Our customers cut conduit and pipe grooves with a hand-held wall chaser, and it wears them out and fills their lungs. I want a wall grooving machine: a wheeled machine that one person pushes up to the wall, and that then carries the cutter up, down and sideways under power while the operator steers from a few metres away. We'd sell about 300 a year. Each one has to cost us less than 5,000 yuan to build, bought parts included.

From one standing place it should cover at least 1.4 m along the wall and 1.4 m in height, at up to 2 m a minute. In hard brick the feed can need 200 N in any direction along the wall. Cutters weigh up to 10 kg and have their own skid that sets the depth. They come on a flat 5 mm base with four 11 mm holes, 170 mm apart across and 200 mm up. They draw up to 4,800 W at 220 V, single phase, and should plug into the machine. It has to work under a 2.5 m ceiling and be no wider than 2.2 m. For the van it must come apart with hand tools into loads no longer than 1.4 m. The part on wheels has to roll through a 750 mm doorway. Two people carry it upstairs, so keep it under 75 kg without the cutter.

Sites are damp and full of brick dust, and floors slope up to 3 degrees. It mustn't tip on those with the cutter anywhere in its range. One stop button kills both feeds and the cutter, and nothing restarts by itself. If whatever lifts the cutter fails, the cutter mustn't come down on anyone.

---

**What the wall asks of the machine**

The lift raises the beam, the tool carriage and the cutter. I estimate 20 + 2.6 + 10 kg, or 320 N, and 200 N of feed makes 520 N. The worst place for tipping is the cutter at the top of its travel and far out to one side.

**Decisions**

1. *One mast on a trolley, with a beam across it.* Two masts would hold the beam at both ends. But they would stand over 1.4 m apart, so the base would be too long for the van and have to come apart too, and a second lift would have to keep in step with the first. One mast, 345 mm wide, stands on a trolley that measures 660 mm over its axle caps.

2. *Where the beam divides.* The 2,000 mm beam splits into two equal halves. Its seam, with a 210 mm spigot inside, must lie clear of the lift carriage, which is 420 mm wide. So the beam sits 330 mm off centre, and all four carriage pads are on the right half. The price is a 1,330 mm overhang on the left.

3. *Ropes instead of racks.* Two 1.6 m racks of 20 x 20 mm steel weigh about 10 kg, would need joints at both seams, and collect brick dust. Four 3 mm wire ropes and their sheaves weigh under 2 kg and cost less.

4. *Rails.* The rollers would wear paint off, so the rails are 304 tube, 50 x 25 mm. The beam has a 1.2 mm wall: the cutter, its carriage and 200 N of feed make 324 N, at 870 mm from the lift carriage. If two rails of 2,200 mm³ each share that evenly, it gives 64 MPa, against a 205 MPa yield. The lower rail's larger share, the beam's weight and the cutter's twist must still be added. The mast has a 2 mm wall, because it also takes the catch and the beam's twist. Most other structural steel is cheaper S235, painted.

5. *Lift winch, in the trolley.* There its weight stays off the beam, and its motor sits on the right, against the overhang.
   - An 80 W motor gives 0.51 N m x 80 x 0.45 = 18 N m.
   - On an 80 mm drum with two falls that is about 900 N, or 800 N after the sheaves, at 39 mm/s.
   - A second rope, on a 40 mm drum on the same shaft, pulls the carriage down.
   - At the 880 N current trip each hoist fall carries (880 + 340) / 2 = 610 N, an eighth of its 5 kN strength.
   - The worm holds the load, and a spring-applied brake backs it up.

6. *Traverse winch, on the lift carriage.* 40 W gives 8 N m. On a 60 mm drum that is 250 N after losses, at 59 mm/s. Both ropes share one grooved drum, so one winds on as the other pays out.

7. *Keeping the beam square.* Twelve 6200 bearings run on the mast rails, six of them on eccentric bushes. With the cutter far left, one side guide presses outward with 324 N x 1,080 / 311 = 1,125 N, and the beam's own overhang brings that to about 1,200 N. The top stays alone would be 145 mm cantilevers on a 1.5 mm tube wall. A 4 mm diagonal brace leads the thrust into the corner of the top rails.

8. *If the hoist rope goes slack.* The rope itself holds a sprung pawl clear of the mast. Without that pull, the pawl swings into one of 50 slots in the left rails, 32 mm apart, and a switch stops the lowering.

9. *Standing on a sloping floor.* The loaded machine's centre of mass is about 1,263 mm high with the beam at the top. Three degrees therefore needs 66 mm of margin, and the bare trolley has as little as 48 mm on the left.
   - The 9.5 kg left under the mass limit, as ballast on the right caster stub, would be enough for the slope, but a sideways push of about 45 N at top height would still tip the machine.
   - A fixed foot that still passes the door can stand only about 395 mm left of the middle, which allows about 70 N.
   - So a 25 x 25 x 2 mm arm slides out 300 mm to the left and ends in a screw foot, 568 mm from the middle, which allows 133 N. With the whole 741 N and 200 N of upward feed on that foot it sees 941 x 308 / 1,228 = 236 MPa, over the 235 MPa yield, so it needs heavier tube.

10. *Holding the cutter.* The four tool rollers sit on the cutter's own hole pattern, 170 x 200 mm. Their M8 screws run on through the plate as studs, 27.5 mm long. The load goes straight into the roller axles, and removing the cutter does not disturb the rollers.

11. *Power and leads.* Mains stays in the box, with the cutter socket in its left wall. Only 24 V goes to the beam, through one cable that hangs in a loop behind the mast. A radio handset steers. The stop button drops a latch that feeds both motors and the cutter's contactor.

**How 300 a year are made**

At this volume and price no part gets its own mould or press tool.
- Tube frames: sawn, mitred, drilled in jigs and welded. The left mast rails are also slotted on the mill.
- Carriage, tool plate, brackets and box: laser-cut, with folds where needed.
- Drums, shafts, bushes and rollers: turned.
- Splice spigots: milled from aluminium bar to suit each lot of tube.
- Bought: motors, worm reducers, bearings, sheaves, ropes, wheels, switchgear.

**Order of assembly**

1. Weld and paint the trolley, then fit wheels, foot sheaves and outrigger.
2. Hang the lift winch under its bearers and raise the fitted-out tray round it.
3. Screw on the lower mast rails and lower the complete lift carriage over them.
4. Add the spigots and the upper mast.
5. Slide the tool carriage into the left beam half, join the halves and bolt the beam to the carriage.
6. Reeve and tension the ropes, wire the switches and close the lid.

For service the lid comes off with six screws, and nuts on two eye bolts retension the pull-down and right traverse ropes.

**Check against the brief**

- Coverage: met, 1,550 x 1,600 mm.
- Speed: met, 2.3 m/min up and 3.5 m/min along.
- 200 N feed: met by both drives, 800 N against 520 and 250 N against 200. Missed by the trolley along the wall: I estimate that it slews at about 150 N. At top height, outrigger set, it tips at 741 x 346 / 1,925 = 133 N to the left, and at about 80 N to the right with the cutter far right. Each side needs a longer arm of heavier tube with a screw foot, its reach worked out for the traverse drive's 275 N trip on a 3 degree slope, and enough weight on the feet to stop the slewing. That adds mass, and the arms must still stow within the doorway's 750 mm and, when set, keep the machine within 2.2 m.
- 10 kg cutter on its base: met. The locknut leaves 1.7 mm of stud showing.
- 4,800 W: not shown. With the machine's own 170 W that is 22.6 A on a 25 A breaker, under a tenth in hand before the box's heat derates it. The breaker must be chosen for that, and so must the plug, as GB 1002 ones usually stop at 16 A. The site has to offer a 25 A outlet. How warm the closed box gets at that current is to be tested.
- Ceiling and width: met, 2,190 and 2,000 mm.
- Loads for the van: met. The longest is the trolley with its lower mast and spigots, 1,240 mm. Ropes must be freed from their sheaves first and retensioned afterwards.
- Doorway: met with the beam and the upper mast off, 660 mm, or 736 mm while both casters are turned outward.
- Mass: my budget was 57 kg. The pieces add up to about 65.5 kg, still under 75; to be weighed. One person pushing it up a 3 degree floor needs 741 x 0.052 = 39 N plus rolling drag, to be tested.
- 3 degree slope: met at rest, by estimate, with the outrigger set; the least margin is about 4 degrees, toward the wall. Missed under feed: 741 x (346 - 66) / 1,925 = 108 N tips it to the left, so the longer arms must cure this too. A floor that falls toward the wall leaves about 1 degree, or 741 x 22 = 16,300 N mm. Upward feed of 200 N, acting more than 84 mm in front of the casters, takes over 16,800 N mm and tips it onto the wall, so the arms' feet must also stand further forward. Missed with the outrigger stowed, and nothing forces the operator to set it. Switches in the stop button's circuit must keep both feeds and the cutter off until each arm is out and its foot down, and a latch must hold the arms out until the beam is low.
- Stop without restart: met by the circuit, unless the contactor welds shut; a second one in series must guard against that. The radio's range is to be tested.
- Failure of the lift: a broken hoist rope releases the catch, whose hold in a real fall is to be tested. Missed if the worm wheel or its key gives way: the pull-down rope then keeps the hoist rope taut, and the catch stays open. A load arrester that locks by speed must tie the lift carriage to the head bar, apart from ropes and winch; its stopping distance is to be tested.
- Dust and damp: the 6200 and 608 bearings must be ordered as 2RS, with a rubber seal on each side against the brick dust; the parts list doesn't say so yet. Felt wipes the beam's bottom rail, but ropes and rollers are open, and the box lid still needs a gasket. To be tested.
- Cost: not costed. Ropes, stock tube, worm drives and the absence of moulds and press tools serve it.
- Stiffness: 100 N away from the wall moves the plate about 15 mm at the top left, by estimate. The cutter's skid sets the depth only while pressed to the wall, and nothing in the model presses it: a sprung mount must be added, and its push counted in the tipping sums.

**What holds up release**

The model that follows has one short arm, no switch or latch on it, no arrester and no second contactor. These and the other changes named above hold up release: none may be left out of a machine that is sold. Mass and cost must then be added up with them in.

design.py (build123d, millimetres) builds the pieces and their assembly, and ends with product, the parts list, where each made piece names the folder of its shop programs. Part 1 of 4:

FILE: design.py
"""Wall grooving machine: a hand trolley with a mast, a beam that a rope lifts, and a tool plate that a rope draws along the beam."""

import math
from collections import Counter, namedtuple

from build123d import *


X, Y, Z = Vector(1, 0, 0), Vector(0, 1, 0), Vector(0, 0, 1)
SIDES = (-1, 1)  # left, right; or lower, upper
CUT = Mode.SUBTRACT
PITCH = {3: 0.5, 4: 0.7, 5: 0.8, 6: 1, 8: 1.25, 10: 1.5, 12: 1.75}
CLEAR = {3: 3.4, 4: 4.5, 5: 5.5, 6: 6.6, 8: 9, 10: 11, 12: 13}
PILOT = {2.9: 2.3, 4.2: 3.3}  # for tapping screws
LEAD_IN = 0.5
EDGE_BREAK = 0.3  # on cut edges that a hand meets
VENT_D = 3

Section = namedtuple("Section", "w h wall r")
Drilling = namedtuple("Drilling", "at along d depth tap tap_depth sink ream", defaults=(0, 0, 0, False))
Tube = namedtuple("Tube", "section length mitres holes", defaults=((0, 0), ()))
Drum = namedtuple("Drum", "pitch_d length flange_d flange bore boss recess lightening", defaults=(None,))
Reducer = namedtuple("Reducer", "centres base crown length width face boss_d spigot_d pcd hub_d hub bore inlet bearing_d bearing_w")
Motor = namedtuple("Motor", "d length core shaft_d frame pcd")
Splice = namedtuple("Splice", "tube screws window_at window rebate")
Module = namedtuple("Module", "x width poles")
Header = namedtuple("Header", "pitch ways height")
WeldNut = namedtuple("WeldNut", "flats height pilot_d pilot")


def at(point, z_dir=Z, x_dir=None):
    """The place of a piece whose own Z and X point those ways."""
    return Plane(origin=point, z_dir=z_dir, x_dir=x_dir or (Y if abs(z_dir.X) > 0.9 else X)).location


def spot(place, x=0, y=0, z=0):
    return (place * Pos(x, y, z)).position


def local(place, holes):
    """Holes of the machine's frame, in the frame of the piece at that place."""
    plane = Plane(place)
    return [h._replace(at=plane.to_local_coords(Vector(h.at)), along=plane.to_local_coords(plane.origin + h.along)) for h in holes]


def tapped(point, along, m, length, through=False):
    past = 2 * PITCH[m]
    return Drilling(point, along, round(m - PITCH[m] + 0.01, 1), length + (3 if through else 2.5) * past, m, length + past)


def polar(r, angle, centre=(0, 0)):
    return centre[0] + r * math.cos(math.radians(angle)), centre[1] + r * math.sin(math.radians(angle))


def bolt_circle(pcd, centre=(0, 0)):
    return [polar(pcd / 2, 45 + 90 * k, centre) for k in range(4)]


# ---------------------------------------------------------------- mast and beam (y = 0 is the mast's front face)
RAIL = Section(50, 25, 1.2, 2.5)  # the beam's tube
MAST = RAIL._replace(wall=2, r=3)  # it takes the catch's tooth and the beam's twist
FRAME_W = 345
RAIL_C, RAIL_IN, RAIL_OUT = (FRAME_W - RAIL.w) / 2, FRAME_W / 2 - RAIL.w, FRAME_W / 2
MAST_SEAM, MAST_TOP, MAST_Y = 1135, 2190, RAIL.h / 2
BEAM_L, BEAM_SEAM, BEAM_Z, BEAM_BACK = 2000, -330, 845, -82
BEAM_Y, BEAM_FRONT = BEAM_BACK - RAIL.h / 2, BEAM_BACK - RAIL.h
END_X = [BEAM_SEAM + s * (BEAM_L - RAIL.w) / 2 for s in SIDES]
LIFT_ENDS = (325, 1925)  # height of the beam's middle
TRAVERSE_ENDS = (-1080, 470)  # the tool plate's middle
TOOL_X = -865
# Rails that meet are cut from one length; the spigots are milled to suit each lot of tube, and sit in the frames while these are welded.
SPIGOT_L, SPIGOT_PLAY, SPIGOT_EDGE, SPIGOT_NOSE = 210, 0.3, 1, 4
BEAD_GROOVE = (10, 1)  # clears the weld bead inside the tube's back wall
MAST_SPLICE = Splice(MAST, 84, 51, (46, 22), (4, 12))  # screws and windows from the seam
BEAM_SPLICE = Splice(RAIL, 18, 64, (68, 28), None)
PAD_L, PAD_W, PAD_T, PAD_X, PAD_Z, PAD_HOLES = 80, 25, 12, 170, 150, 23
CROSSING_W, CROSSING_H, CROSSING_T = 175, 300, 1.2
BEAM_VENT_X, BEAM_VENT_D = -740, 6

# ---------------------------------------------------------------- trolley
BASE = Section(50, 25, 1.2, 2.5)  # walls
STUB = Section(50, 25, 2, 3)
FOOT = Section(50, 30, 2, 3)
POST = Section(25, 25, 1.5, 2.5)
UPRIGHT = POST._replace(wall=RAIL.wall)
TROLLEY_W, TROLLEY_FRONT, TROLLEY_BACK = 510, 35, 485
BASE_TOP, TROLLEY_TOP = 135, 1003
BASE_Z, TOP_Z, TOP_UNDER = BASE_TOP - BASE.h / 2, TROLLEY_TOP - POST.h / 2, TROLLEY_TOP - POST.h
BASE_X, BASE_Y = (TROLLEY_W - BASE.w) / 2, (TROLLEY_FRONT + POST.w, TROLLEY_BACK - BASE.w / 2)
POST_X, POST_Y = (TROLLEY_W - POST.w) / 2, (TROLLEY_FRONT + POST.w / 2, TROLLEY_BACK - POST.w / 2)
INNER_X = POST_X - POST.w / 2
CROSS_TUBE_Y = 212
FOOT_L, FOOT_Y = 380, TROLLEY_FRONT - FOOT.w / 2
STUB_L, STUB_FRONT, STUB_X = 150, -80, (TROLLEY_W + STUB.w) / 2
CASTER_D, CASTER_W, CASTER_H, CASTER_TRAIL, CASTER_Y = 100, 30, 125, 38, -45
WHEEL_D, WHEEL_W, WHEEL_HUB, WHEEL_X = 200, 50, 40, 292
AXLE_D, AXLE_L, AXLE_Y, AXLE_PIN_D, AXLE_WASHER = 20, 656, 481, 4, 3
AXLE_WALL, AXLE_CAP_L, AXLE_CAP_HEAD = 1.8, 8, 2  # precision tube with capped ends
AXLE_PINS = [s * WHEEL_X + k * (WHEEL_HUB / 2 + AXLE_WASHER + AXLE_PIN_D / 2 + 0.2) for s in SIDES for k in SIDES]
TIE_ROD_D, TIE_ROD_Z = 6, 435
SET_BACK = 170  # the traverse winch passes 30 before the tie and the top cross rail, a finger gap to ISO 13854
TIE_Z = 546
STAY_D, STAY_X, STAY_NOSE_D = 18, 155, 14
STAY_Z = (TIE_Z + (POST.h + STAY_D) / 2, TOP_Z)
TIE_BORE_D, TIE_BORE_L = 12, 100  # the tie stays are hollow from the rear, to save weight
BRACE_SEAMS, BRACE_SNIPE = (26, 22, 14), 3  # along the top stay, the side rail and the cross rail; the snipe clears the rails' weld
FOOT_LUG_W, FOOT_LUG_H, FOOT_LUG_HOLE, RIVET_NUT_D = 26, 36, 23, {5: 7, 6: 9}
PLATE_T, PLATE_R, BAR_T = 4, 5, 6

# ---------------------------------------------------------------- outrigger
# It is stowed behind the foot bar. Before the cutter goes on, it is drawn out under the beam's long end and its foot is screwed down.
OUTRIGGER, OUTRIGGER_SLEEVE = Section(25, 25, 2, 3), Section(30, 30, 2, 3)  # the play between them takes the weld bead and the paint
OUTRIGGER_L, OUTRIGGER_SLEEVE_L, OUTRIGGER_NOSE, OUTRIGGER_TRAVEL = 460, 120, 30, 300
OUTRIGGER_MOUTH, OUTRIGGER_Y = -260, 80  # the foot stays clear of the caster's swing
OUTRIGGER_CLAMP_AT, OUTRIGGER_GUSSET_AT = 85, 110  # from the sleeve's mouth
OUTRIGGER_PIN_D, OUTRIGGER_PIN_L, GUSSET_TOE, WING_SCREW_L = 4, 40, 6, 16
JACK_PAD_D, JACK_BASE, JACK_STEM, JACK_RAISED = 50, 18, 100, 20  # its levelling foot, whose stem has 10 to spare for a dip in the floor
WELD_NUTS = {8: WeldNut(14, 6.5, 10.5, 0.9), 10: WeldNut(17, 8, 12.5, 1.1)}  # DIN 929

# ---------------------------------------------------------------- ropes and sheaves
ROPE_D, COIL_PITCH = 3, 3.1
SHEAVE_R, SHEAVE_D, SHEAVE_W, HUB_L = 20, 46, 12, 14
KEEPER_GAP = ROPE_D / 2  # over the rim of a sheave or drum, so that a slack rope stays on
FORK_T, FORK_W = 2, 26
FORK_DROP = FORK_T + KEEPER_GAP + SHEAVE_D / 2
FOOT_CHEEK_T, FOOT_DROP, FOOT_CHEEK_BASE, FOOT_CHEEK_EDGE = 3, 49, (-22, 10), (12, 6)  # edges round the axle and the keeper
FOOT_KEEPER = polar(SHEAVE_D / 2 + KEEPER_GAP + 2, 225)  # an M4 screw in the middle of the rope's wrap
ROPE_HOLE_D, ROPE_SLOT = 16, 7
FOOT_ROPE_X, FOOT_ROPE_Y, REAR_ROPE_X, REAR_SHEAVE_Y, REAR_HOLE_Y = 42, (0, 4), 55, 447, 463
HEAD_X = 26
HOOK_D, HOOK_R, HOOK_X, HOOK_Y, HOOK_DROP, HOOK_TIP, HOOK_ROOT = 8, 8, -32, 10, 30, 12, RAIL.w  # welded in both walls of the head bar
EYE_R, EYE_WIRE, EYE_L, FERRULE_L = 8, 4, 24, 12
LEFT_SHEAVE_Z, RIGHT_SHEAVE_Z = BEAM_Z + 7, BEAM_Z + 8
RIGHT_SHEAVE_X, RIGHT_SHEAVE_OUT, NOTCH_DEPTH, NOTCH_L = END_X[1] - 5, 11, 15, 47
SHEAVE_LUG_L, SHEAVE_LUG_W = 40, 24
STAPLE_D, STAPLE_R, STAPLE_LEG, STAPLE_Z = 4, 7, 8, 1437
SNAP_D, SNAP_R, SNAP_L = 5, (7, 15), 55
LUG_W, LUG_L, EYE_BOLT_OUT, EYE_BOLT_R, EYE_BOLT_WIRE, EYE_BOLT_L = 24, 32, 26, 8, 5, 74  # the nut takes up 11 of rope
SPRING_D, SPRING_WIRE, SPRING_COILS, SPRING_L, SPRING_FREE = 20, 3.2, 6, 36, 45  # 340 N, more than the traverse can pull
SPRING_GIVE, SPRING_STOP_D, SPRING_STOP_WALL = 5, 12, 2.5  # a sleeve in the spring takes all over 525 N

# ---------------------------------------------------------------- lift carriage (heights from the beam's middle)
WEB_Y, CHANNEL_X, LIP_X, LIP_Y = 64, 119, 210, BEAM_BACK + PAD_T
WEB_BACK = WEB_Y + PLATE_T
GUIDE_Z, EAR_H, SKIRT_Z, NECK_X, LOWER_LIP_RISE, LOWER_EAR_RISE, GUSSET_H = (-165, 146), 44, -110, 82, 13, 20, 40
GUIDE_D, GUIDE_W, GUIDE_BORE, COLLAR_D, COLLAR_H, COLLAR_FLATS, BUSH_BORE = 30, 9, 10, 14, 6, 12, 6.2  # bearing 6200
GUIDE_Y, GUIDE_X = (-GUIDE_D / 2, RAIL.h + GUIDE_D / 2), RAIL_IN - GUIDE_D / 2
SIDE_GUIDE_Y, ECCENTRIC = 16, 0.8  # every guide runs over a corner of its rail
GUIDE_PAD_L, GUIDE_PAD_W, RIB_L = 20, 24, 60
BAR_Y, BAR_L, BAR_H, BAR_TONGUE, BAR_TONGUE_W = SIDE_GUIDE_Y + BAR_T, 2 * (CHANNEL_X - PLATE_T), 34, 54, 168
BRIDGE_Y, BRIDGE_H, BRIDGE_HOLE_D, BRIDGE_TAB = -4, 72, 26, 36
WEB_WINDOWS = [((-15, -108), (110, 60)), ((48, 118), (70, 60)), ((34, 48), (42, 50))]  # middle and size; they lighten the web
DRUM_AT, IDLER_AT = (-12, -20), (59, -30)
IDLER_R, IDLER_D, IDLER_GROOVE, IDLER_BORE, IDLER_PLAY, IDLER_RUN, IDLER_HEAD_D, IDLER_HEAD = 24, 54, 5, 14, 0.1, 52, 18, 2.5
STRIKER_L, STRIKER_H, STRIKER_Y, STOP_BLOCK_H = 24, 32, RAIL.h + 1.5, 20
PAWL_T, PAWL_Y, PAWL_R, PAWL_DROP, PAWL_TOOTH, PAWL_HEEL, PAWL_SWING, PAWL_WINDOW = 8, BAR_Y - 2.1, 12, 60, 5, 42, 10, (-2, 76)
PAWL_AT, FALL_AT, PAWL_STOP_X, PAWL_TAIL_X, STOP_PIN_D = (-70, 110), (-20, 104), 18, 24, 8
PIVOT_D, PIVOT_L, PIVOT_WASHER, PAWL_LUG_W, PAWL_CHEEK_T = 10, 40, 2, 30, 3  # shoulder screw ISO 7379, borne by the roller bar and a lug
KEEPER_D, KEEPER_WALL, KEEPER_EDGE = 9, 1.8, 8
KEEPER_DROP = (SHEAVE_D + KEEPER_D) / 2 + KEEPER_GAP
RATCHET_SLOT, RATCHET_PITCH, RATCHET_Y, SEAM_SLOT = (20, 11, 1.5), 32, PAWL_Y - PAWL_T / 2, 19  # square slots, whose pitch runs on across the seam
LOWER_SLOTS, UPPER_SLOTS = 24, 26
RATCHETS = {"lower_left_rail": (MAST_SEAM - BASE_TOP + SEAM_SLOT - LOWER_SLOTS * RATCHET_PITCH, LOWER_SLOTS),
            "upper_left_rail": (SEAM_SLOT, UPPER_SLOTS)}  # first slot from the rail's foot, count
CATCH_PIN_D, CATCH_PIN_L, CATCH_PIN_Z, CATCH_SPRING_Y = 4, 16, 6, 7
LEAD_HOLE_D, LEAD_HOLE_AT = 16, (78, 60)
JUNCTION, JUNCTION_AT, JUNCTION_EARS, JUNCTION_GLANDS = (56, 70, 34), (78, -20), (20, 42), ((8, 25), (-20, 25), (-6, 25), (-13, 10))
JUNCTION_INLET, JUNCTION_EARTH, WEB_EARTH_AT = -12, 6, (62, -122)

# ---------------------------------------------------------------- tool carriage
TOOL_W, TOOL_H, TOOL_DEPTH, TOOL_FLANGE_H = 240, 255, 44.5, 242
TOOL_T, WIPER = 3, (24, 20, 5)  # felt sweeps the bottom rail before the rollers
TOOL_TAB, TOOL_TAB_Z = 6, 128  # the lower tabs meet the buffers, the upper ones the switch levers
ROPE_GAP_Z, ROPE_GAP_DEPTH = (-16, 34), 27
AXLES_X, AXLES_Z, ROLLER_OUT = 85, 100, 21.5
# The cutter's mount: the roller screws run on as four M8 studs. Its base, up to 5 thick with 11 mm holes, seats on the roller nuts,
# clear of the middle bolt, and the cutter nuts clamp it between two washers. The roller nuts are set with thread locker, and stay tight when it comes off.
ROLLER_SCREW_L, ROLLER_NUT_H = 60, 6.8
TOOL_BACK = BEAM_Y - ROLLER_OUT
ROLLER_D, ROLLER_FLANGE_D, ROLLER_W, ROLLER_FLANGE, ROLLER_THROAT = 2 * (RAIL_IN - AXLES_Z), 56, RAIL.h + 0.5, 4, 18
ROLLER_SEAT, SKATE_W, CIRCLIP_D, CIRCLIP_GROOVE = 21.95, 7, 23, 1.1  # bearing 608, circlip DIN 472 22x1
SPACER_L, SPACER_D, SPACER_COLLAR_D, SPACER_COLLAR, SPACER_FLATS = ROLLER_OUT - SKATE_W, 12, 17, 4, 15  # flats for a cone spanner
SPACER_PILOT, SPACER_BORE, SPACER_HOLE = TOOL_T - 0.5, 8.2, 12.2
ANCHOR_X, ANCHOR_D, ANCHOR_NECK = -19, 16, 5
INDEX_X, INDEX_D = 94, 8
TOOL_LUG_X = 58

# ---------------------------------------------------------------- winches
RATIO, MOTOR_FLANGE, BRAKE_L = 80, 8, 30
RV040 = Reducer(40, 50, 71.5, 100, 71, 36.5, 87, 60, 75, 30, 78, 18, 70, 55, 13)  # NMRV040
RV030 = Reducer(30, 40, 57, 80, 56, 29, 75, 55, 65, 25, 63, 14, 55, 47, 12)  # NMRV030
LIFT_MOTOR, TRAVERSE_MOTOR = Motor(76, 120, 56, 11, 90, 104), Motor(63, 118, 50, 9, 70, 82)
KEYS = {14: (5, 28, 3, 2.3), 15: (5, 28, 3, 2.3), 18: (6, 40, 3.5, 2.8)}  # DIN 6885 A: width, length, depth in shaft and in hub
SHAFT_PLAY, END_GAP, END_WASHER = 0.04, 0.5, 2
HOIST_DRUM, PULL_DRUM, TRAVERSE_DRUM = Drum(80, 64, 94, 4, 18, 0, 0, (18, 48)), Drum(40, 64, 54, 4, 18, 0, 0), Drum(60, 63, 72, 4, 15, 7, 9)
# The dead turns stay on a drum when its rope is paid out, and leave the anchor a sixth of the pull.
# The traverse drum always holds 14.2 turns in a left-hand groove of 15, which guides both ropes as they come in aslant.
GROOVE_LEAD, GROOVE_FLOOR, GROOVE_ANGLE, GROOVE_DEPTH, GROOVE_RELIEF = 3.4, 1.8, 60, 1, (7, 0.2, 2)  # it runs out over a ramp into a relief at each flange
LIFT_DEAD_TURNS, TRAVERSE_DEAD_TURNS = 3, (3.2, 2.8)
TURNS = ([LIFT_DEAD_TURNS + abs(z - BEAM_Z) / (math.pi * PULL_DRUM.pitch_d) for z in LIFT_ENDS]
         + [dead + abs(x - TOOL_X) / (math.pi * TRAVERSE_DRUM.pitch_d) for dead, x in zip(TRAVERSE_DEAD_TURNS, TRAVERSE_ENDS[::-1])])  # hoist, pull down, left, right
COIL_LEADS = (COIL_PITCH, COIL_PITCH, GROOVE_LEAD, GROOVE_LEAD)
DRUM_BOSS_D, DRUM_RECESS_D, ANCHOR_HOLE_D, ANCHOR_HOLE_DEPTH, ANCHOR_HOLE_IN, PINCH_UNDER = 22, 24, 3.3, 10, 2, 4
FLANGE_BORE, FLANGE_PITCH, FLANGE_T, FLANGE_RING = 15, 53, 6.5, 17.5  # flange bearing KFL002
WINCH_Y, WINCH_Z, CHEEK_X, CHEEK_W = 400, 888, (-97.5, 100), 100
BEARER_X, BEARER_W, BEARER_T, BEARER_SCREWS = 75, 25, 8, 35
LIFT_GEAR_X = CHEEK_X[1] + RV040.face
LIFT_SHAFT_X = (CHEEK_X[0] - FLANGE_RING + END_GAP, LIFT_GEAR_X + RV040.hub / 2 - END_GAP)
LIFT_KEYS_X = (-REAR_ROPE_X, REAR_ROPE_X, LIFT_GEAR_X - 8)
SLEEVE_D, SLEEVE_WALL = 25, 3
SHORT_SLEEVE, LONG_SLEEVE = -CHEEK_X[0] - REAR_ROPE_X - PULL_DRUM.length / 2, 2 * REAR_ROPE_X - PULL_DRUM.length
TRAVERSE_GEAR_Y, BRIDGE_BACK = WEB_BACK + RV030.face, BRIDGE_Y + BAR_T
DRUM_FRONT = BRIDGE_BACK - TRAVERSE_DRUM.boss - TRAVERSE_DRUM.length
TRAVERSE_SHAFT_Y = (DRUM_FRONT + TRAVERSE_DRUM.recess + END_GAP, TRAVERSE_GEAR_Y + RV030.hub / 2 - END_GAP)
TRAVERSE_KEYS_Y, SHAFT_COLLAR_D = (-32, TRAVERSE_GEAR_Y - 8), 20
SHAFT_FLOAT = 2  # the flange bearing alone locates the traverse shaft, which slides on its key in the reducer

# ---------------------------------------------------------------- box and controls
TRAY_T, TRAY_Y, TRAY_Z, TRAY_RELIEF, LID_T = 1, (SET_BACK + 2, TROLLEY_BACK - POST.w - 1), 822, 0.5, 1.2
TRAY_X = (-INNER_X, 212)
FLOOR_Z, LID_Z = TRAY_Z + TRAY_T, TROLLEY_TOP + LID_T
TRAY_SCREWS_Y, LID_SCREWS_Y = (265, 410), (195, 320, 445)
PANEL_Y, STOP_X, LAMP_X, START_X, KNOB_X, PANEL_HOLE_D, KNOB_HOLE_D = 300, -15, 19, 51, 99, 22.4, 8.4  # IEC 60947-5-1 holes
TRAY_SLOTS, TRAY_SLOT = [(-REAR_ROPE_X, 387), (REAR_ROPE_X, 442)], (64, 8)  # too narrow for a finger
HOOD_T, HOOD_TAB, HOOD_SCREWS, HOOD_SEAL, HOOD_GAP = 0.8, (60, 18), (20, 10), (8, 5), 3.5  # hood, cheeks and foam shut the drums off from the electrics
HOOD_R, CHEEK_DROP = HOIST_DRUM.flange_d / 2 + KEEPER_GAP + HOOD_T, WINCH_Z - FLOOR_Z - HOOD_GAP
HOOD_L = CHEEK_X[1] - CHEEK_X[0] - 2 * PLATE_T
DIN_X, DIN_Y, DIN_L, DIN_W, DIN_H, DIN_SCREWS = -12, 242, 220, 35, 7.5, 90  # rail TS35 to EN 60715, with 27 for wires before its units
MODULES = {"main": Module(0, 36, (2, 2)), "contactor": Module(-104, 36, (3, 2)), "supply": Module(-32, 105, (2, 2)),
           "speed": Module(40, 36, (5, 6)), "receiver": Module(77, 36, (1, 1))}  # poles in front and behind
MODULE_H, MODULE_END, MODULE_NOSE, MODULE_TERMINAL, MODULE_ENTRY = 44, 42, (45, 18), 33, 25  # DIN 43880
BREAKER_AT, BREAKER_DEPTH, BREAKER_SCREWS, BREAKER_COVER = (214, 900), 51, 27, (66, 62, 23)  # the main switch, through the left wall
BOARD, BOARD_AT, BOARD_LIFT, BOARD_HOLES, BOARD_HOLE_D, STANDOFF_D = (150, 90, 1.6), (-178, 377), 8, (140, 80), 3.2, 4.2
# Each kind of lead has a socket of its own size, so that only leads with like pins can change places; spare ways stay empty
SWITCH_HEADER = Header(2, 2, 6)  # JST PH
LOAD_HEADER, STOP_HEADER, START_HEADER, RADIO_HEADER = (Header(2.5, ways, 6) for ways in (2, 3, 4, 7))  # JST XH
MOTOR_HEADER, SPEED_HEADER, SUPPLY_HEADER = Header(5.08, 2, 12), Header(5.08, 3, 12), Header(7.62, 2, 12)  # Phoenix MSTB and GMSTB
PLUGS = {"catch": (-48, -39, SWITCH_HEADER), "brake": (-28, -39, LOAD_HEADER), "receiver": (-8, -39, RADIO_HEADER), "contactor": (11, -39, LOAD_HEADER),
         "lamp": (25, -39, LOAD_HEADER), "start": (40, -39, START_HEADER), "stop": (53.5, -39, STOP_HEADER),
         "left": (-58, -19, SWITCH_HEADER), "right": (-38, -19, SWITCH_HEADER), "top": (-18, -19, SWITCH_HEADER), "bottom": (2, -19, SWITCH_HEADER),
         "traverse": (-56, 36, MOTOR_HEADER), "traverse feed": (-37.5, 36, SPEED_HEADER), "lift": (-16, 36, MOTOR_HEADER), "lift feed": (2.5, 36, SPEED_HEADER),
         "speed": (34, 36, SPEED_HEADER), "supply": (56, 36, SUPPLY_HEADER)}  # the middle of each socket's wired pins
MAINS_GLAND = (-INNER_X, 265, 872)
TRAILING_D, TRAILING_GLAND, CLAMP_AT, CLAMP_REACH = 9, (134, 192, TRAY_Z), (45, 915), 12
LEAD_D, LEAD_OFF, MAST_LEAD_X, BEAM_LEAD_Z = 3.5, 4, 4 - RAIL_OUT, BEAM_Z + RAIL_OUT - 5  # switch leads behind the rails
SMALL_GLANDS, AERIAL_AT = [(-160, 192, TRAY_Z), (-135, 192, TRAY_Z)], (175, 262, TRAY_Z)  # glands for the lower and the upper switch
SOCKET_AT, SOCKET_HOLE_D, SOCKET_SCREWS = (292, 935), 45, 24
EARTH_AT, POST_EARTH_Z = (194, 836), 790
LID_EARTH_AT = (194, 255)
PLUG_AT, PLUG_LEAN = (-360, MAINS_GLAND[1], 748), 12
PENDANT, PENDANT_Z, CLIP_Z, CLIP_W = (20, 40, 110), 727, 751, 14
SWITCH, SWITCH_HOLES, SWITCH_LEAD = (33, 16, 10.3), (11.1, 5.15), -4  # sealed V-size switch
LEVER, LEVER_NOSE_D, LEVER_HINGE, LEVER_FREE, LEVER_TRAVEL = (24, 0.5, 4.3), 5, (-6, 9.5), 32, 35  # it switches after 8 degrees
CAM_PASS, CAM_GAP = (26, 23), 8  # the switches open 8 (lift) and 5 (traverse) before the buffers, and the cams stay on their levers
SLACK_X, SLACK_GAP, SLACK_CLIP_OUT = 8, 10, 56  # the slack-rope switch's hinge over the pawl, which holds it closed while the hoist rope is taut
SLACK_PRESS = LEVER_FREE - math.degrees(math.asin((SLACK_GAP - LEVER_NOSE_D / 2) / LEVER[0]))
BUFFER, BUFFER_HOLES, BUFFER_X = (30, 24, 8), (8, 3), 149.5

# ---------------------------------------------------------------- places
CARRIAGE = Pos(0, 0, BEAM_Z)
TOOL = at((TOOL_X, TOOL_BACK, BEAM_Z))
BASE_FRONT, BASE_REAR = at((-TROLLEY_W / 2, POST_Y[0], BASE_Z)), at((-BASE_X, BASE_Y[1], BASE_Z))
BASE_SIDES = [at((s * BASE_X, BASE_Y[0], BASE_Z), Z * -s, Y) for s in SIDES]
FOOT_BAR = at((-FOOT_L / 2, FOOT_Y, BASE_TOP - FOOT.h / 2))
STUBS = [at((s * STUB_X, STUB_FRONT, CASTER_H + STUB.h / 2), Z, Y) for s in SIDES]
FRONT_POSTS = [at((s * POST_X, POST_Y[0], BASE_TOP), X, Z) for s in SIDES]
REAR_POSTS = [at((s * POST_X, POST_Y[1], BASE_TOP), -X, Z) for s in SIDES]
TOP_SIDES = [at((s * POST_X, POST_Y[0], TOP_Z), X, Y) for s in SIDES]
BRACES = [at((s * (STAY_X + STAY_D / 2), TROLLEY_FRONT, TOP_Z), Z * s, X * s) for s in SIDES]
BEARERS = [at((s * BEARER_X, SET_BACK + POST.w, TOP_UNDER + BEARER_T / 2), Z, Y) for s in SIDES]
LOWER_RAILS = [at((s * RAIL_C, MAST_Y, BASE_TOP), Y * s, Z) for s in SIDES]
UPPER_RAILS = [at((s * RAIL_C, MAST_Y, MAST_SEAM), Y * s, Z) for s in SIDES]
HEAD_BAR = at((-RAIL_C, MAST_Y, MAST_TOP - RAIL.w / 2), -Y)
BEAM_RAILS = {(s, v): at((BEAM_SEAM, BEAM_Y, BEAM_Z + v * RAIL_C), Y * (-s * v), X * s) for s in SIDES for v in SIDES}
END_BARS = [at((x, BEAM_Y, BEAM_Z - RAIL_C), Y * s, Z) for s, x in zip(SIDES, END_X)]
PADS = [at((s * (PAD_X - PAD_L / 2), BEAM_BACK + PAD_T / 2, BEAM_Z + v * PAD_Z), Y, X * s) for v in SIDES for s in SIDES]
SPIGOTS = [at((s * RAIL_C, MAST_Y, MAST_SEAM), -Y, Z) for s in SIDES] + [at((BEAM_SEAM, BEAM_Y, BEAM_Z + v * RAIL_C), -Y) for v in SIDES]
RAIL_SCREWS = ([at((s * STAY_X, 0, z), -Y) for z in STAY_Z for s in SIDES]
               + [at((s * RAIL_C, 0, MAST_SEAM + k * MAST_SPLICE.screws), -Y) for k in SIDES for s in SIDES]
               + [at((BEAM_SEAM + k * BEAM_SPLICE.screws, BEAM_FRONT, BEAM_Z + v * RAIL_C), -Y) for k in SIDES for v in SIDES])
CASTERS = [at((-STUB_X, CASTER_Y, CASTER_H)), at((STUB_X, CASTER_Y, CASTER_H), Z, Y)]
WHEELS = [at((s * WHEEL_X, AXLE_Y, WHEEL_D / 2), X) for s in SIDES]

OUTRIGGER_PLAY = OUTRIGGER_SLEEVE.w - 2 * OUTRIGGER_SLEEVE.wall - OUTRIGGER.w
OUTRIGGER_SEAT = at((OUTRIGGER_MOUTH, OUTRIGGER_Y, BASE_TOP - BASE.h - OUTRIGGER_SLEEVE.h / 2))
OUTRIGGER_GUSSET = at((OUTRIGGER_MOUTH + OUTRIGGER_GUSSET_AT, BASE_Y[0], BASE_TOP - BASE.h), X)
OUTRIGGER_ARM = OUTRIGGER_SEAT * Pos(-OUTRIGGER_NOSE, -OUTRIGGER_PLAY / 2)  # the wing screw presses it against the sleeve's front wall
OUTRIGGER_PIN = OUTRIGGER_ARM * at((OUTRIGGER_NOSE + OUTRIGGER_SLEEVE_L + OUTRIGGER_TRAVEL + OUTRIGGER_PIN_D / 2, 0, 0), Y)
CLAMP_NUT = OUTRIGGER_SEAT * at((OUTRIGGER_CLAMP_AT, OUTRIGGER_SLEEVE.w / 2, 0), Y)
JACK_NUT = OUTRIGGER_ARM * at((OUTRIGGER_NOSE - WELD_NUTS[10].flats / 2, 0, -OUTRIGGER.h / 2), -Z, Y)
JACK = Pos(JACK_NUT.position.X, JACK_NUT.position.Y, JACK_RAISED)

# A foot sheave's Y points up, and its rope rises on its -X side.
FOOT_SHEAVES = ([at((s * FOOT_ROPE_X, y + SHEAVE_R, BASE_TOP - FOOT.h - FOOT_DROP), X, Y) for s, y in zip(SIDES, FOOT_ROPE_Y)]
                + [at((s * REAR_ROPE_X, REAR_SHEAVE_Y, BASE_TOP - BASE.h - FOOT_DROP), -X, -Y) for s in SIDES])
FOOT_KEEPERS = [at(spot(place, *FOOT_KEEPER), X * s) for place, s in zip(FOOT_SHEAVES, SIDES * 2)]
FORKS = [at((HEAD_X, MAST_Y, MAST_TOP - RAIL.w), -Z, -Y), at((END_X[0] + RAIL.w / 2, BEAM_Y, LEFT_SHEAVE_Z), X, -Y)]
SHEAVES = [at(place.position, X * s) for place, s in zip(FOOT_SHEAVES, SIDES * 2)] + [place * at((0, 0, FORK_DROP), X) for place in FORKS]  # foot, foot, rear, rear, head, left end
FALL_SHEAVE = CARRIAGE * at((FALL_AT[0], PAWL_Y - PAWL_T - HUB_L / 2, FALL_AT[1]), -Y)
FALL_KEEPER = FALL_SHEAVE * Pos(0, -KEEPER_DROP)
RIGHT_SHEAVE = at((RIGHT_SHEAVE_X, BEAM_BACK + RIGHT_SHEAVE_OUT, RIGHT_SHEAVE_Z))
HOOK = at((HOOK_X, HOOK_Y, MAST_TOP - RAIL.w - HOOK_DROP), -Y)
STAPLE = at((-RAIL_OUT - STAPLE_LEG, MAST_Y, STAPLE_Z), Z, -Y)

ROLLER_BARS = [CARRIAGE * at((0, BAR_Y + BAR_T, z), -Y, X * v) for v, z in zip(SIDES, GUIDE_Z)]
BRIDGE = CARRIAGE * at((0, BRIDGE_BACK, 0), -Y)
PAWL = CARRIAGE * at((PAWL_AT[0], PAWL_Y, PAWL_AT[1]), -Y)
FACE_GUIDES = [CARRIAGE * at((s * CHANNEL_X, y, z), X * s, Z) for y in GUIDE_Y for z in GUIDE_Z for s in SIDES]
SIDE_GUIDES = [CARRIAGE * at((s * GUIDE_X, SIDE_GUIDE_Y, z), -Y, Z) for s in SIDES for z in GUIDE_Z]
GUIDE_PADS = [CARRIAGE * at((s * GUIDE_X, BAR_Y, z), -Y, X * -s) for z in GUIDE_Z for s in SIDES]
FIXED_GUIDES, SET_GUIDES = FACE_GUIDES[:4] + SIDE_GUIDES[:2], FACE_GUIDES[4:] + SIDE_GUIDES[2:]
GUIDES = FIXED_GUIDES + [place * Pos(ECCENTRIC, 0, 0) for place in SET_GUIDES]
ROLLERS = [TOOL * at((s * AXLES_X, 0, v * AXLES_Z), Y, X * -s) for v in SIDES for s in SIDES]
IDLER_PIN = CARRIAGE * at((IDLER_AT[0], BRIDGE_Y, IDLER_AT[1]), -Y)
IDLER_OUT = TRAVERSE_DRUM.boss - BAR_T + TRAVERSE_DRUM.flange + ANCHOR_HOLE_IN + TURNS[3] * GROOVE_LEAD
IDLER = IDLER_PIN * Pos(0, 0, IDLER_OUT)
ANCHOR = TOOL * at((ANCHOR_X, 0, 0), Y)
TENSIONERS = [CARRIAGE * at((-FOOT_ROPE_X, BAR_Y - ROLLER_OUT, GUIDE_Z[0] + BAR_TONGUE - 2.5 * BAR_T), Z, -Y),
              at((TOOL_X + TOOL_LUG_X, BEAM_Y, RIGHT_SHEAVE_Z), -X)]
LINK = EYE_BOLT_OUT + EYE_BOLT_R + EYE_R - (EYE_BOLT_WIRE + EYE_WIRE) / 2
ROPE_EYES = [at(spot(HOOK, 0, (HOOK_D + EYE_WIRE) / 2 - HOOK_R - EYE_R), X, -Z),
             *[place * at((0, 0, -LINK), Y, -Z) for place in TENSIONERS],
             ANCHOR * at((0, 0, ROLLER_OUT), Z, -X)]

LIFT_AXIS = at((0, WINCH_Y, WINCH_Z), X, Z)
TRAVERSE_AXIS = CARRIAGE * at((DRUM_AT[0], 0, DRUM_AT[1]), Y, -X)
LIFT_GEAR, TRAVERSE_GEAR = LIFT_AXIS * Pos(0, 0, LIFT_GEAR_X), TRAVERSE_AXIS * Pos(0, 0, TRAVERSE_GEAR_Y)
LIFT_INLET, TRAVERSE_INLET = LIFT_GEAR * at((RV040.centres, RV040.inlet, 0), Y, -Z), TRAVERSE_GEAR * at((RV030.centres, RV030.inlet, 0), Y, -X)
HOIST_AT, PULL_AT = (LIFT_AXIS * at((0, 0, s * LONG_SLEEVE / 2), Z * s) for s in (1, -1))  # both pinch screws face the gap between them
TRAVERSE_DRUM_AT = TRAVERSE_AXIS * Pos(0, 0, DRUM_FRONT)
COILS = [HOIST_AT, PULL_AT, TRAVERSE_DRUM_AT, TRAVERSE_DRUM_AT * at((0, 0, TRAVERSE_DRUM.length), -Z)]
FLANGE_BEARINGS = [at((CHEEK_X[0], WINCH_Y, WINCH_Z), -X), TRAVERSE_AXIS * Pos(0, 0, BRIDGE_BACK)]
SHAFT_ENDS = [axis * at((0, 0, end + s * END_GAP), Z * s) for axis, ends in ((LIFT_AXIS, LIFT_SHAFT_X), (TRAVERSE_AXIS, TRAVERSE_SHAFT_Y)) for s, end in zip(SIDES, ends)][:3]
HOOD = Pos(sum(CHEEK_X) / 2, WINCH_Y, WINCH_Z + HOOD_R)
HOOD_FIXINGS = [HOOD * at((s * (HOOD_L / 2 - HOOD_T), k * HOOD_SCREWS[0], HOOD_SCREWS[1]), X * -s) for s in SIDES for k in SIDES]
WINCH_SCREWS = [at((s * BEARER_X, WINCH_Y + k * BEARER_SCREWS, TOP_UNDER + BEARER_T)) for s in SIDES for k in SIDES]

# The cams' leading corners at the ends of travel: X is the way they move, and Y points away from the switch.
CAMS = ([at((-CHANNEL_X - STRIKER_L, RAIL.h + SWITCH[2] / 2, z + s * STRIKER_H / 2), Y * s, Z * s) for s, z in zip(SIDES, LIFT_ENDS)]
        + [at((x + s * TOOL_W / 2, BEAM_BACK + SWITCH[2] / 2, BEAM_Z + TOOL_TAB_Z), Y * s, X * s) for s, x in zip(SIDES, TRAVERSE_ENDS)])
HINGES = [*[place * Pos(-CAM_PASS[k // 2], -CAM_GAP) for k, place in enumerate(CAMS)],
          CARRIAGE * at((SLACK_X, BAR_Y - SWITCH[2] / 2, FALL_AT[1] + PAWL_R + SLACK_GAP), -Y, -X)]
PRESSED = (0, 0, 0, 0, SLACK_PRESS)
LEVERS = [place * Rot(0, 0, LEVER_FREE - pressed) for place, pressed in zip(HINGES, PRESSED)]
SWITCHES = [place * Pos(-LEVER_HINGE[0], -LEVER_HINGE[1], -SWITCH[2] / 2) for place in HINGES]  # bottom, top, left, right, slack rope
SLACK_SCREWS = [SWITCHES[4] * Pos(s * SWITCH_HOLES[0], s * SWITCH_HOLES[1]) for s in SIDES]
SLACK_CLIP = SWITCHES[4] * Pos(-SLACK_CLIP_OUT, SWITCH_LEAD)
BUFFERS = ([at((BUFFER_X, RAIL.h, z + s * (STRIKER_H + BUFFER[0]) / 2), Y, Z) for s, z in zip(SIDES, LIFT_ENDS)]
           + [at((x + s * (TOOL_W + BUFFER[0]) / 2, BEAM_BACK, BEAM_Z - RAIL_IN - BUFFER[1] / 2 - 0.5), Y) for s, x in zip(SIDES, TRAVERSE_ENDS)])
STOP_BLOCKS = [at(spot(place, s * (BUFFER[0] + STOP_BLOCK_H) / 2, -BUFFER[1] / 2, BUFFER[2] / 2), Y) for s, place in zip(SIDES, BUFFERS)]
LEAD_CLIPS, LEAD_PLUGS = ([*[at((MAST_LEAD_X, RAIL.h, z), Y, Z) for z in mast], *[at((x, BEAM_BACK, BEAM_LEAD_Z), Y) for x in beam]]
                          for mast, beam in (((450, 700, 860, 1250, 1520, 1790), (-1050, -750, -450, 440)), ((1075,), (-260, 260))))
SWITCH_SCREWS = [at(spot(place, s * SWITCH_HOLES[0], s * SWITCH_HOLES[1], SWITCH[2] / 2) - Y * SWITCH[2] / 2, Y) for place in SWITCHES[:4] for s in SIDES]
BUFFER_SCREWS = [place * Pos(s * BUFFER_HOLES[0], BUFFER_HOLES[1]) for place in BUFFERS for s in SIDES]
TRAY = Pos(sum(TRAY_X) / 2, sum(TRAY_Y) / 2, TRAY_Z)
LID = Pos(0, (SET_BACK + TROLLEY_BACK) / 2, TROLLEY_TOP)
TRAY_SCREWS = [at((x, y, z), way) for x, z, way in ((-INNER_X, TOP_Z, X), (POST_X, TOP_UNDER, -Z)) for y in TRAY_SCREWS_Y]
LID_SCREWS = [at((s * POST_X, y, TROLLEY_TOP)) for s in SIDES for y in LID_SCREWS_Y]
CLIP = at((-TROLLEY_W / 2, POST_Y[0], CLIP_Z), -X, -Y)
POST_EARTH = at((POST_X, POST_Y[0] + POST.w / 2, POST_EARTH_Z), Y, Z)
EARTH = at((EARTH_AT[0], TRAY_Y[0], EARTH_AT[1]), -Y, Z)
WEB_EARTH = CARRIAGE * at((WEB_EARTH_AT[0], WEB_BACK, WEB_EARTH_AT[1]), Y, Z)
LID_EARTH = at((*LID_EARTH_AT, TROLLEY_TOP), -Z, -Y)
EARTH_INSIDE = EARTH * at((0, 0, -TRAY_T), -Z)
BOARD_PLACE = at((*BOARD_AT, TRAY_Z + BOARD_LIFT), Z, -Y)
STANDOFFS = [BOARD_PLACE * Pos(s * BOARD_HOLES[0] / 2, k * BOARD_HOLES[1] / 2, -BOARD_LIFT) for s in SIDES for k in SIDES]
LARGE_GLANDS_AT = [at(MAINS_GLAND, -X), at(TRAILING_GLAND, -Z)]
SMALL_GLANDS_AT, AERIAL = [at(point, -Z) for point in SMALL_GLANDS], at(AERIAL_AT, -Z)
SOCKET, BREAKER = (at((TRAY_X[0], *point), -X, -Y) for point in (SOCKET_AT, BREAKER_AT))
BREAKER_FIXINGS = [BREAKER * Pos(s * BREAKER_SCREWS, 0) for s in SIDES]
CABLE_CLAMP = at((CLAMP_AT[0] - CLAMP_REACH, TRAY_Y[0], CLAMP_AT[1]), -Y)
BOX_SCREWS = ([(Pos(DIN_X + s * DIN_SCREWS, DIN_Y, FLOOR_Z), 1) for s in SIDES]  # place on the tray, and what lies under the head
              + [(CABLE_CLAMP, 2)] + [(SOCKET * Pos(s * SOCKET_SCREWS, k * SOCKET_SCREWS), 4) for s in SIDES for k in SIDES])


def pilots(screws, size):
    return [Drilling(place.position, -Plane(place).z_dir, PILOT[size], 4) for place in screws]


def wall_hole(point, along, d):
    return Drilling(point, along, d, 3 + round(0.4 * d))


def screw_holes(screws):
    return [wall_hole(place.position, Y, CLEAR[8]) for place in screws]


def lower_rail(k, fittings):
    s = SIDES[k]
    holes = [wall_hole((s * STAY_X, RAIL.h, BASE_TOP + FOOT_LUG_HOLE), -Y, RIVET_NUT_D[6]), *pilots(fittings[:2], 2.9)]
    holes += [wall_hole((s * STAY_X, RAIL.h, z), -Y, STAY_NOSE_D) for z in STAY_Z] + screw_holes(RAIL_SCREWS[k:6:2])
    return Tube(MAST, MAST_SEAM - BASE_TOP, (0, 0), local(LOWER_RAILS[k], holes))


def upper_rail(k, fittings):
    return Tube(MAST, MAST_TOP - RAIL.w / 2 - MAST_SEAM, (0, 45), local(UPPER_RAILS[k], screw_holes([RAIL_SCREWS[6 + k]]) + pilots(fittings[2:4], 2.9)))


def beam_rail(k, level, fittings, *vents):
    holes = screw_holes([RAIL_SCREWS[8 + 2 * k + level]]) + pilots(fittings[4 + 2 * k:6 + 2 * k], 2.9) + list(vents)
    return Tube(RAIL, (BEAM_L - RAIL.w) / 2, (0, 45), local(BEAM_RAILS[SIDES[k], SIDES[level]], holes))


def top_side(k):
    return Tube(POST, POST_Y[1] - POST_Y[0], MITRED, local(TOP_SIDES[k], pilots(TRAY_SCREWS[2 * k:2 * k + 2] + LID_SCREWS[3 * k:3 * k + 3], 4.2)))


# The cutting list: each length runs along its own X from the origin, measured on the centre line.
MITRED = (-45, 45)
VENT = [wall_hole(Vector(40, 0, -POST.h / 2), Z, VENT_D)]

TUBES = {
    "base_front": Tube(POST, TROLLEY_W),
    "base_rear": Tube(STUB, 2 * BASE_X, MITRED, local(BASE_REAR, [Drilling((s * REAR_ROPE_X, REAR_HOLE_Y, BASE_TOP), -Z, ROPE_HOLE_D, BASE.h + 6) for s in SIDES])),
    "base_side": Tube(BASE, BASE_Y[1] - BASE_Y[0], (0, 45)),
    "cross_tube": Tube(RAIL, TROLLEY_W - 2 * BASE.w, (0, 0), VENT),
    "foot_bar": Tube(FOOT, FOOT_L, (0, 0), local(FOOT_BAR, [Drilling((s * FOOT_ROPE_X, y, BASE_TOP), -Z, ROPE_HOLE_D, FOOT.h + 6) for s, y in zip(SIDES, FOOT_ROPE_Y)])),
    "caster_stub": Tube(STUB, STUB_L, (0, 0), local(STUBS[1], [wall_hole(CASTERS[1].position, Z, CLEAR[12])])),
    "outrigger_sleeve": Tube(OUTRIGGER_SLEEVE, OUTRIGGER_SLEEVE_L, (0, 0), local(OUTRIGGER_SEAT, [wall_hole(CLAMP_NUT.position, -Y, WELD_NUTS[8].pilot_d)])),
    "outrigger_arm": Tube(OUTRIGGER, OUTRIGGER_L, (0, 0), local(OUTRIGGER_ARM, [
        wall_hole(JACK_NUT.position, Z, WELD_NUTS[10].pilot_d), wall_hole(spot(JACK_NUT, z=-OUTRIGGER.h), -Z, CLEAR[10]),
        Drilling(spot(OUTRIGGER_PIN, z=OUTRIGGER.w / 2), -Y, OUTRIGGER_PIN_D, OUTRIGGER.w + 2)])),
    "left_front_post": Tube(UPRIGHT, TOP_Z - BASE_TOP, (0, 45), local(FRONT_POSTS[0], pilots([CLIP], 2.9))),
    "right_front_post": Tube(UPRIGHT, TOP_Z - BASE_TOP, (0, 45), local(FRONT_POSTS[1], [wall_hole(POST_EARTH.position, -Y, RIVET_NUT_D[5])])),
    "rear_post": Tube(UPRIGHT, TOP_Z - BASE_TOP, (0, 45)),
    "left_top_rail": top_side(0),
    "right_top_rail": top_side(1),
    "top_cross_rail": Tube(POST, 2 * INNER_X, (0, 0), VENT),
    "mast_tie": Tube(UPRIGHT, FRAME_W),
    "winch_bearer": Tube(Section(BEARER_W, BEARER_T, 0, 0), TROLLEY_BACK - SET_BACK - 2 * POST.w, (0, 0),
                         local(BEARERS[0], [Drilling(place.position, -Z, CLEAR[8], BEARER_T + 4) for place in WINCH_SCREWS[:2]])),
    "lower_left_rail": lower_rail(0, SWITCH_SCREWS),
    "lower_right_rail": lower_rail(1, BUFFER_SCREWS),
    "upper_left_rail": upper_rail(0, SWITCH_SCREWS),
    "upper_right_rail": upper_rail(1, BUFFER_SCREWS),
    "head_bar": Tube(MAST, 2 * RAIL_C, MITRED, local(HEAD_BAR, [Drilling(spot(HOOK, HOOK_R, HOOK_DROP), Z, HOOK_D + 0.2, HOOK_ROOT + 2)])),
    "beam_bottom_left": beam_rail(0, 0, BUFFER_SCREWS, wall_hole((BEAM_VENT_X, BEAM_FRONT, BEAM_Z - RAIL_C), Y, BEAM_VENT_D)),
    "beam_top_left": beam_rail(0, 1, SWITCH_SCREWS),
    "beam_bottom_right": beam_rail(1, 0, BUFFER_SCREWS),
    "beam_top_right": beam_rail(1, 1, SWITCH_SCREWS),
    "left_end_bar": Tube(RAIL, 2 * RAIL_C, MITRED),
    "right_end_bar": Tube(RAIL, 2 * RAIL_C, MITRED),
    "stop_block": Tube(Section(STOP_BLOCK_H, BUFFER[2], 0, 0), BUFFER[1]),
    "beam_pad": Tube(Section(PAD_W, PAD_T, 0, 0), PAD_L, (0, 0), [tapped(Vector(PAD_L / 2 + PAD_HOLES, 0, PAD_T / 2), -Z, 8, PAD_T, True),
                                                                  Drilling(Vector(PAD_L / 2 - PAD_HOLES, 0, PAD_T / 2), -Z, 5.97, PAD_T + 4, ream=True)]),
}


# ================================================================ features, for use inside BuildPart
def pad(sketch, plane, start, end, mode=Mode.ADD):
    """Extrudes a sketch from start to end along the plane's normal."""
    extrude(plane.offset(start) * sketch.sketch, amount=end - start, dir=plane.z_dir, mode=mode)


def disc(d, start, end, centres=((0, 0),), plane=Plane.XY, mode=Mode.ADD):
    with BuildSketch() as sketch:
        with Locations(*centres):
            Circle(d / 2)
    pad(sketch, plane, start, end, mode)


def slab(w, h, start, end, centres=((0, 0),), r=0, plane=Plane.XY, mode=Mode.ADD):
    with BuildSketch() as sketch:
        with Locations(*centres):
            RectangleRounded(w, h, r) if r else Rectangle(w, h)
    pad(sketch, plane, start, end, mode)


def prism(points, start, end, plane=Plane.XY, mode=Mode.ADD):
    with BuildSketch() as sketch:
        Polygon(*points, align=None)
    pad(sketch, plane, start, end, mode)


def hexagon(flats, start, end, plane=Plane.XY, mode=Mode.ADD):
    with BuildSketch() as sketch:
        RegularPolygon(flats / 2, 6, major_radius=False)
    pad(sketch, plane, start, end, mode)


def turned(profile, mode=Mode.ADD):
    """Revolves (radius, z) corners about Z."""
    with BuildSketch(Plane.XZ) as sketch:
        Polygon(*profile, align=None)
    revolve(sketch.sketch, Axis.Z, mode=mode)


def drill(holes):
    """Drilled holes with their 118 degree points, threads and countersinks."""
    for h in holes:
        r, plane = h.d / 2, Plane(origin=h.at, z_dir=h.along)
        mouth = [(r, h.tap_depth), (h.tap / 2, h.tap_depth), (h.tap / 2, 0)] if h.tap else [(r, h.sink / 2 - r), (h.sink / 2, 0)] if h.sink else [(r, 0)]
        with BuildSketch(Plane(origin=h.at, x_dir=plane.x_dir, z_dir=-plane.y_dir)) as sketch:
            Polygon((0, 0), (0, h.depth + 0.6 * r), (r, h.depth), *mouth, align=None)
        revolve(sketch.sketch, Axis(h.at, h.along), mode=CUT)


def channel(w, h, t, r):
    """The section of sheet folded to a U, with its back on v = 0."""
    with BuildSketch() as sketch:
        Rectangle(w, h, align=(Align.CENTER, Align.MIN))
        fillet(sketch.vertices().group_by(Axis.Y)[0], r + t)
        with Locations((0, t)):
            RectangleRounded(w - 2 * t, 2 * h, r, align=(Align.CENTER, Align.MIN), mode=CUT)
    return sketch


def bent_wire(path, d):
    with BuildSketch(Plane(origin=path @ 0, z_dir=path % 0)) as sketch:
        Circle(d / 2)
    sweep(sketch.sketch, path)


def hairpin(r, right_leg, left_leg):
    with BuildLine() as path:
        Line((r, right_leg), (r, 0))
        ThreePointArc((r, 0), (0, -r), (-r, 0))
        Line((-r, 0), (-r, left_leg))
    return path.wire()


def sawn(name):
    """A length from the cutting list, mitred and drilled."""
    (w, h, wall, r), length, mitres, holes = TUBES[name]
    a, b = (w * math.tan(math.radians(m)) for m in mitres)
    with BuildPart() as part:
        slab(w, h, -w, length + w, r=r, plane=Plane.YZ)
        if wall:
            slab(w - 2 * wall, h - 2 * wall, -w, length + w, r=r - wall, plane=Plane.YZ, mode=CUT)
        prism([(-a, -w), (length - b, -w), (length + b, w), (a, w)], -h, h, mode=Mode.INTERSECT)
        drill(holes)
    return part.part


def brushed(blank, wall, holes=False):
    """Breaks the cut edges of a sheet or tube that is too large to tumble; round holes too, where a rope passes."""
    with BuildPart() as part:
        add(blank)
        skins = [face for face in part.faces() if face.area > 0.6 * wall * sum(edge.length for edge in face.edges())]
        borders = Counter(edge for face in skins for edge in face.edges())
        chamfer([edge for edge, faces in borders.items() if faces == 1 and (holes or not edge.is_closed)], EDGE_BREAK)
    return part.part


# ================================================================ trolley
def make_base_front():
    return sawn("base_front")


def make_base_rear():
    return sawn("base_rear")


def make_base_side():
    return sawn("base_side")


def make_cross_tube():
    return brushed(sawn("cross_tube"), RAIL.wall)


def make_foot_bar():
    with BuildPart() as part:
        add(sawn("foot_bar"))
        reach = FOOT.w / 2 - FOOT_Y  # the left rope's hole opens to the front
        slab(ROPE_SLOT, 2 * reach, -FOOT.h, FOOT.h, [(FOOT_L / 2 - FOOT_ROPE_X, -FOOT.w / 2)], mode=CUT)
    return brushed(part.part, FOOT.wall, holes=True)


def make_caster_stub():
    return sawn("caster_stub")


def make_outrigger_sleeve():
    return sawn("outrigger_sleeve")


def make_outrigger_arm():
    return brushed(sawn("outrigger_arm"), OUTRIGGER.wall)


def make_outrigger_gusset():
    """Hangs the sleeve's inner end on the base front."""
    reach, high = OUTRIGGER_Y + OUTRIGGER_SLEEVE.w / 2 - BASE_Y[0], POST.h
    with BuildPart() as part:
        prism([(0, 0), (reach, 0), (reach, GUSSET_TOE), (GUSSET_TOE, high), (0, high)], 0, PLATE_T)
    return part.part


def make_left_front_post():
    return sawn("left_front_post")


def make_right_front_post():
    return sawn("right_front_post")


def make_rear_post():
    return sawn("rear_post")


def make_left_top_rail():
    return sawn("left_top_rail")


def make_right_top_rail():
    return sawn("right_top_rail")


def make_top_cross_rail():
    return sawn("top_cross_rail")


def make_mast_tie():
    return brushed(sawn("mast_tie"), UPRIGHT.wall)


def make_winch_bearer():
    return sawn("winch_bearer")


AXLE_HOLES = [Drilling(Vector(AXLE_D / 2, 0, x), -X, AXLE_PIN_D, AXLE_D + 2) for x in AXLE_PINS]


def make_axle():
    with BuildPart() as part:
        Cylinder(AXLE_D / 2, AXLE_L)
        chamfer(part.edges().filter_by(GeomType.CIRCLE), 2 * LEAD_IN)
        Cylinder(AXLE_D / 2 - AXLE_WALL, AXLE_L, mode=CUT)
        drill(AXLE_HOLES)
    return part.part


def make_tie_rod():
    with BuildPart() as part:
        Cylinder(TIE_ROD_D / 2, 2 * INNER_X)
    return part.part


STAY_NOSE = MAST.h - MAST.wall  # the nose bears on the inside of the rail's front wall
STAY_HOLE = tapped(Vector(0, 0, STAY_NOSE), -Z, 8, 15)
TOP_STAY_L, TIE_STAY_L = SET_BACK - RAIL.h, SET_BACK + POST.w - RAIL.h
TIE_BORE = Drilling(Vector(0, 0, -TIE_STAY_L), Z, TIE_BORE_D, TIE_BORE_L, sink=TIE_BORE_D + 2 * LEAD_IN)


def stay_outline(length):
    r, nose, c = STAY_D / 2, STAY_NOSE_D / 2 - 0.1, LEAD_IN
    return [(nose - c, STAY_NOSE), (nose, STAY_NOSE - c), (nose, 0), (r - c, 0), (r, -c), (r, -length)]


def stay(length, *bores):
    with BuildPart() as part:
        turned([(0, STAY_NOSE), *stay_outline(length), (0, -length)])
        drill([STAY_HOLE, *bores])
    return part.part


def make_top_stay():
    return stay(TOP_STAY_L)


def make_tie_stay():
    return stay(TIE_STAY_L, TIE_BORE)


def make_stay_brace():
    """Leads the side guides' thrust from the front of a top stay into the corner of the top rails."""
    w, reach = INNER_X - STAY_X - STAY_D / 2, SET_BACK - TROLLEY_FRONT
    on_stay, on_side, on_cross = BRACE_SEAMS
    with BuildPart() as part:
        prism([(0, 0), (GUSSET_TOE, 0), (w, reach - on_side), (w, reach - BRACE_SNIPE), (w - BRACE_SNIPE, reach), (w - on_cross, reach), (0, on_stay)],
              -PLATE_T / 2, PLATE_T / 2)
    return part.part


def make_foot_cheek():
    """Two are welded edgewise under the base for each foot sheave, whose axle is the origin."""
    (front, back), (round_axle, round_keeper) = FOOT_CHEEK_BASE, FOOT_CHEEK_EDGE
    x, y = (v - round_keeper for v in FOOT_KEEPER)
    with BuildPart() as part:
        with BuildSketch() as outline:
            Polygon((back, FOOT_DROP), (front, FOOT_DROP), (x, y), (x + 2 * round_keeper, y), (round_axle, -round_axle), align=None)
            fillet(outline.vertices().sort_by(Axis.Y)[:3], PLATE_R)
            Circle(AXLE_HOLE_D / 2, mode=CUT)
            with Locations(FOOT_KEEPER):
                Circle(CLEAR[4] / 2, mode=CUT)
        extrude(amount=FOOT_CHEEK_T, dir=Z)
    return part.part


def lug(length, width, hole_at, hole_d, thickness):
    """A weld-on lug with its hole at the origin and its welded edge toward -X."""
    with BuildPart() as part:
        with BuildSketch() as outline:
            with Locations((length / 2 - hole_at, 0)):
                Rectangle(length, width)
            fillet(outline.vertices().group_by(Axis.X)[-1], PLATE_R)
            Circle(hole_d / 2, mode=CUT)
        extrude(amount=thickness)
    return part.part


def make_foot_lug():
    return lug(FOOT_LUG_H, FOOT_LUG_W, FOOT_LUG_HOLE, CLEAR[6], PLATE_T)


def make_sheave_lug():
    return lug(SHEAVE_LUG_W, SHEAVE_LUG_L, RIGHT_SHEAVE_OUT, AXLE_HOLE_D, PLATE_T)


def make_tension_lug():
    return lug(LUG_L, LUG_W, ROLLER_OUT, CLEAR[6], BAR_T)


# ================================================================ mast and beam
def slotted(name):
    """A left mast rail, with the catch's slots in its inner face."""
    first, count = RATCHETS[name]
    with BuildPart() as part:
        add(sawn(name))
        with BuildSketch(Plane.XZ):
            with Locations(*[(first + k * RATCHET_PITCH, MAST_Y - RATCHET_Y) for k in range(count)]):
                RectangleRounded(*RATCHET_SLOT)
        extrude(amount=RAIL.w, mode=CUT)
    return part.part


def make_lower_left_rail():
    return slotted("lower_left_rail")


def make_lower_right_rail():
    return sawn("lower_right_rail")


def make_upper_left_rail():
    return slotted("upper_left_rail")


def make_upper_right_rail():
    return sawn("upper_right_rail")


def make_stop_block():
    return sawn("stop_block")


def make_head_bar():
    return sawn("head_bar")


def make_beam_bottom_left():
    return sawn("beam_bottom_left")


def make_beam_top_left():
    return sawn("beam_top_left")


def make_beam_bottom_right():
    return sawn("beam_bottom_right")


def make_beam_top_right():
    return sawn("beam_top_right")


def make_left_end_bar():
    return sawn("left_end_bar")


NOTCH_X = RIGHT_SHEAVE_Z - BEAM_Z + RAIL_C


def make_right_end_bar():
    with BuildPart() as part:
        add(sawn("right_end_bar"))
        with BuildSketch(Plane.XY.offset(RAIL.h / 2)):  # room for the flat sheave
            with Locations((NOTCH_X, -RAIL.w / 2)):
                SlotOverall(2 * NOTCH_L, HUB_L, rotation=90)
        extrude(amount=-NOTCH_DEPTH, mode=CUT)
    return part.part


def make_beam_pad():
    return sawn("beam_pad")


def spigot_section(tube):
    return tube.w - 2 * tube.wall - SPIGOT_PLAY, tube.h - 2 * tube.wall - SPIGOT_PLAY


def spigot_holes(splice):
    h = spigot_section(splice.tube)[1]
    return [tapped(Vector(s * splice.screws, 0, h / 2), -Z, 8, h, True) for s in SIDES]
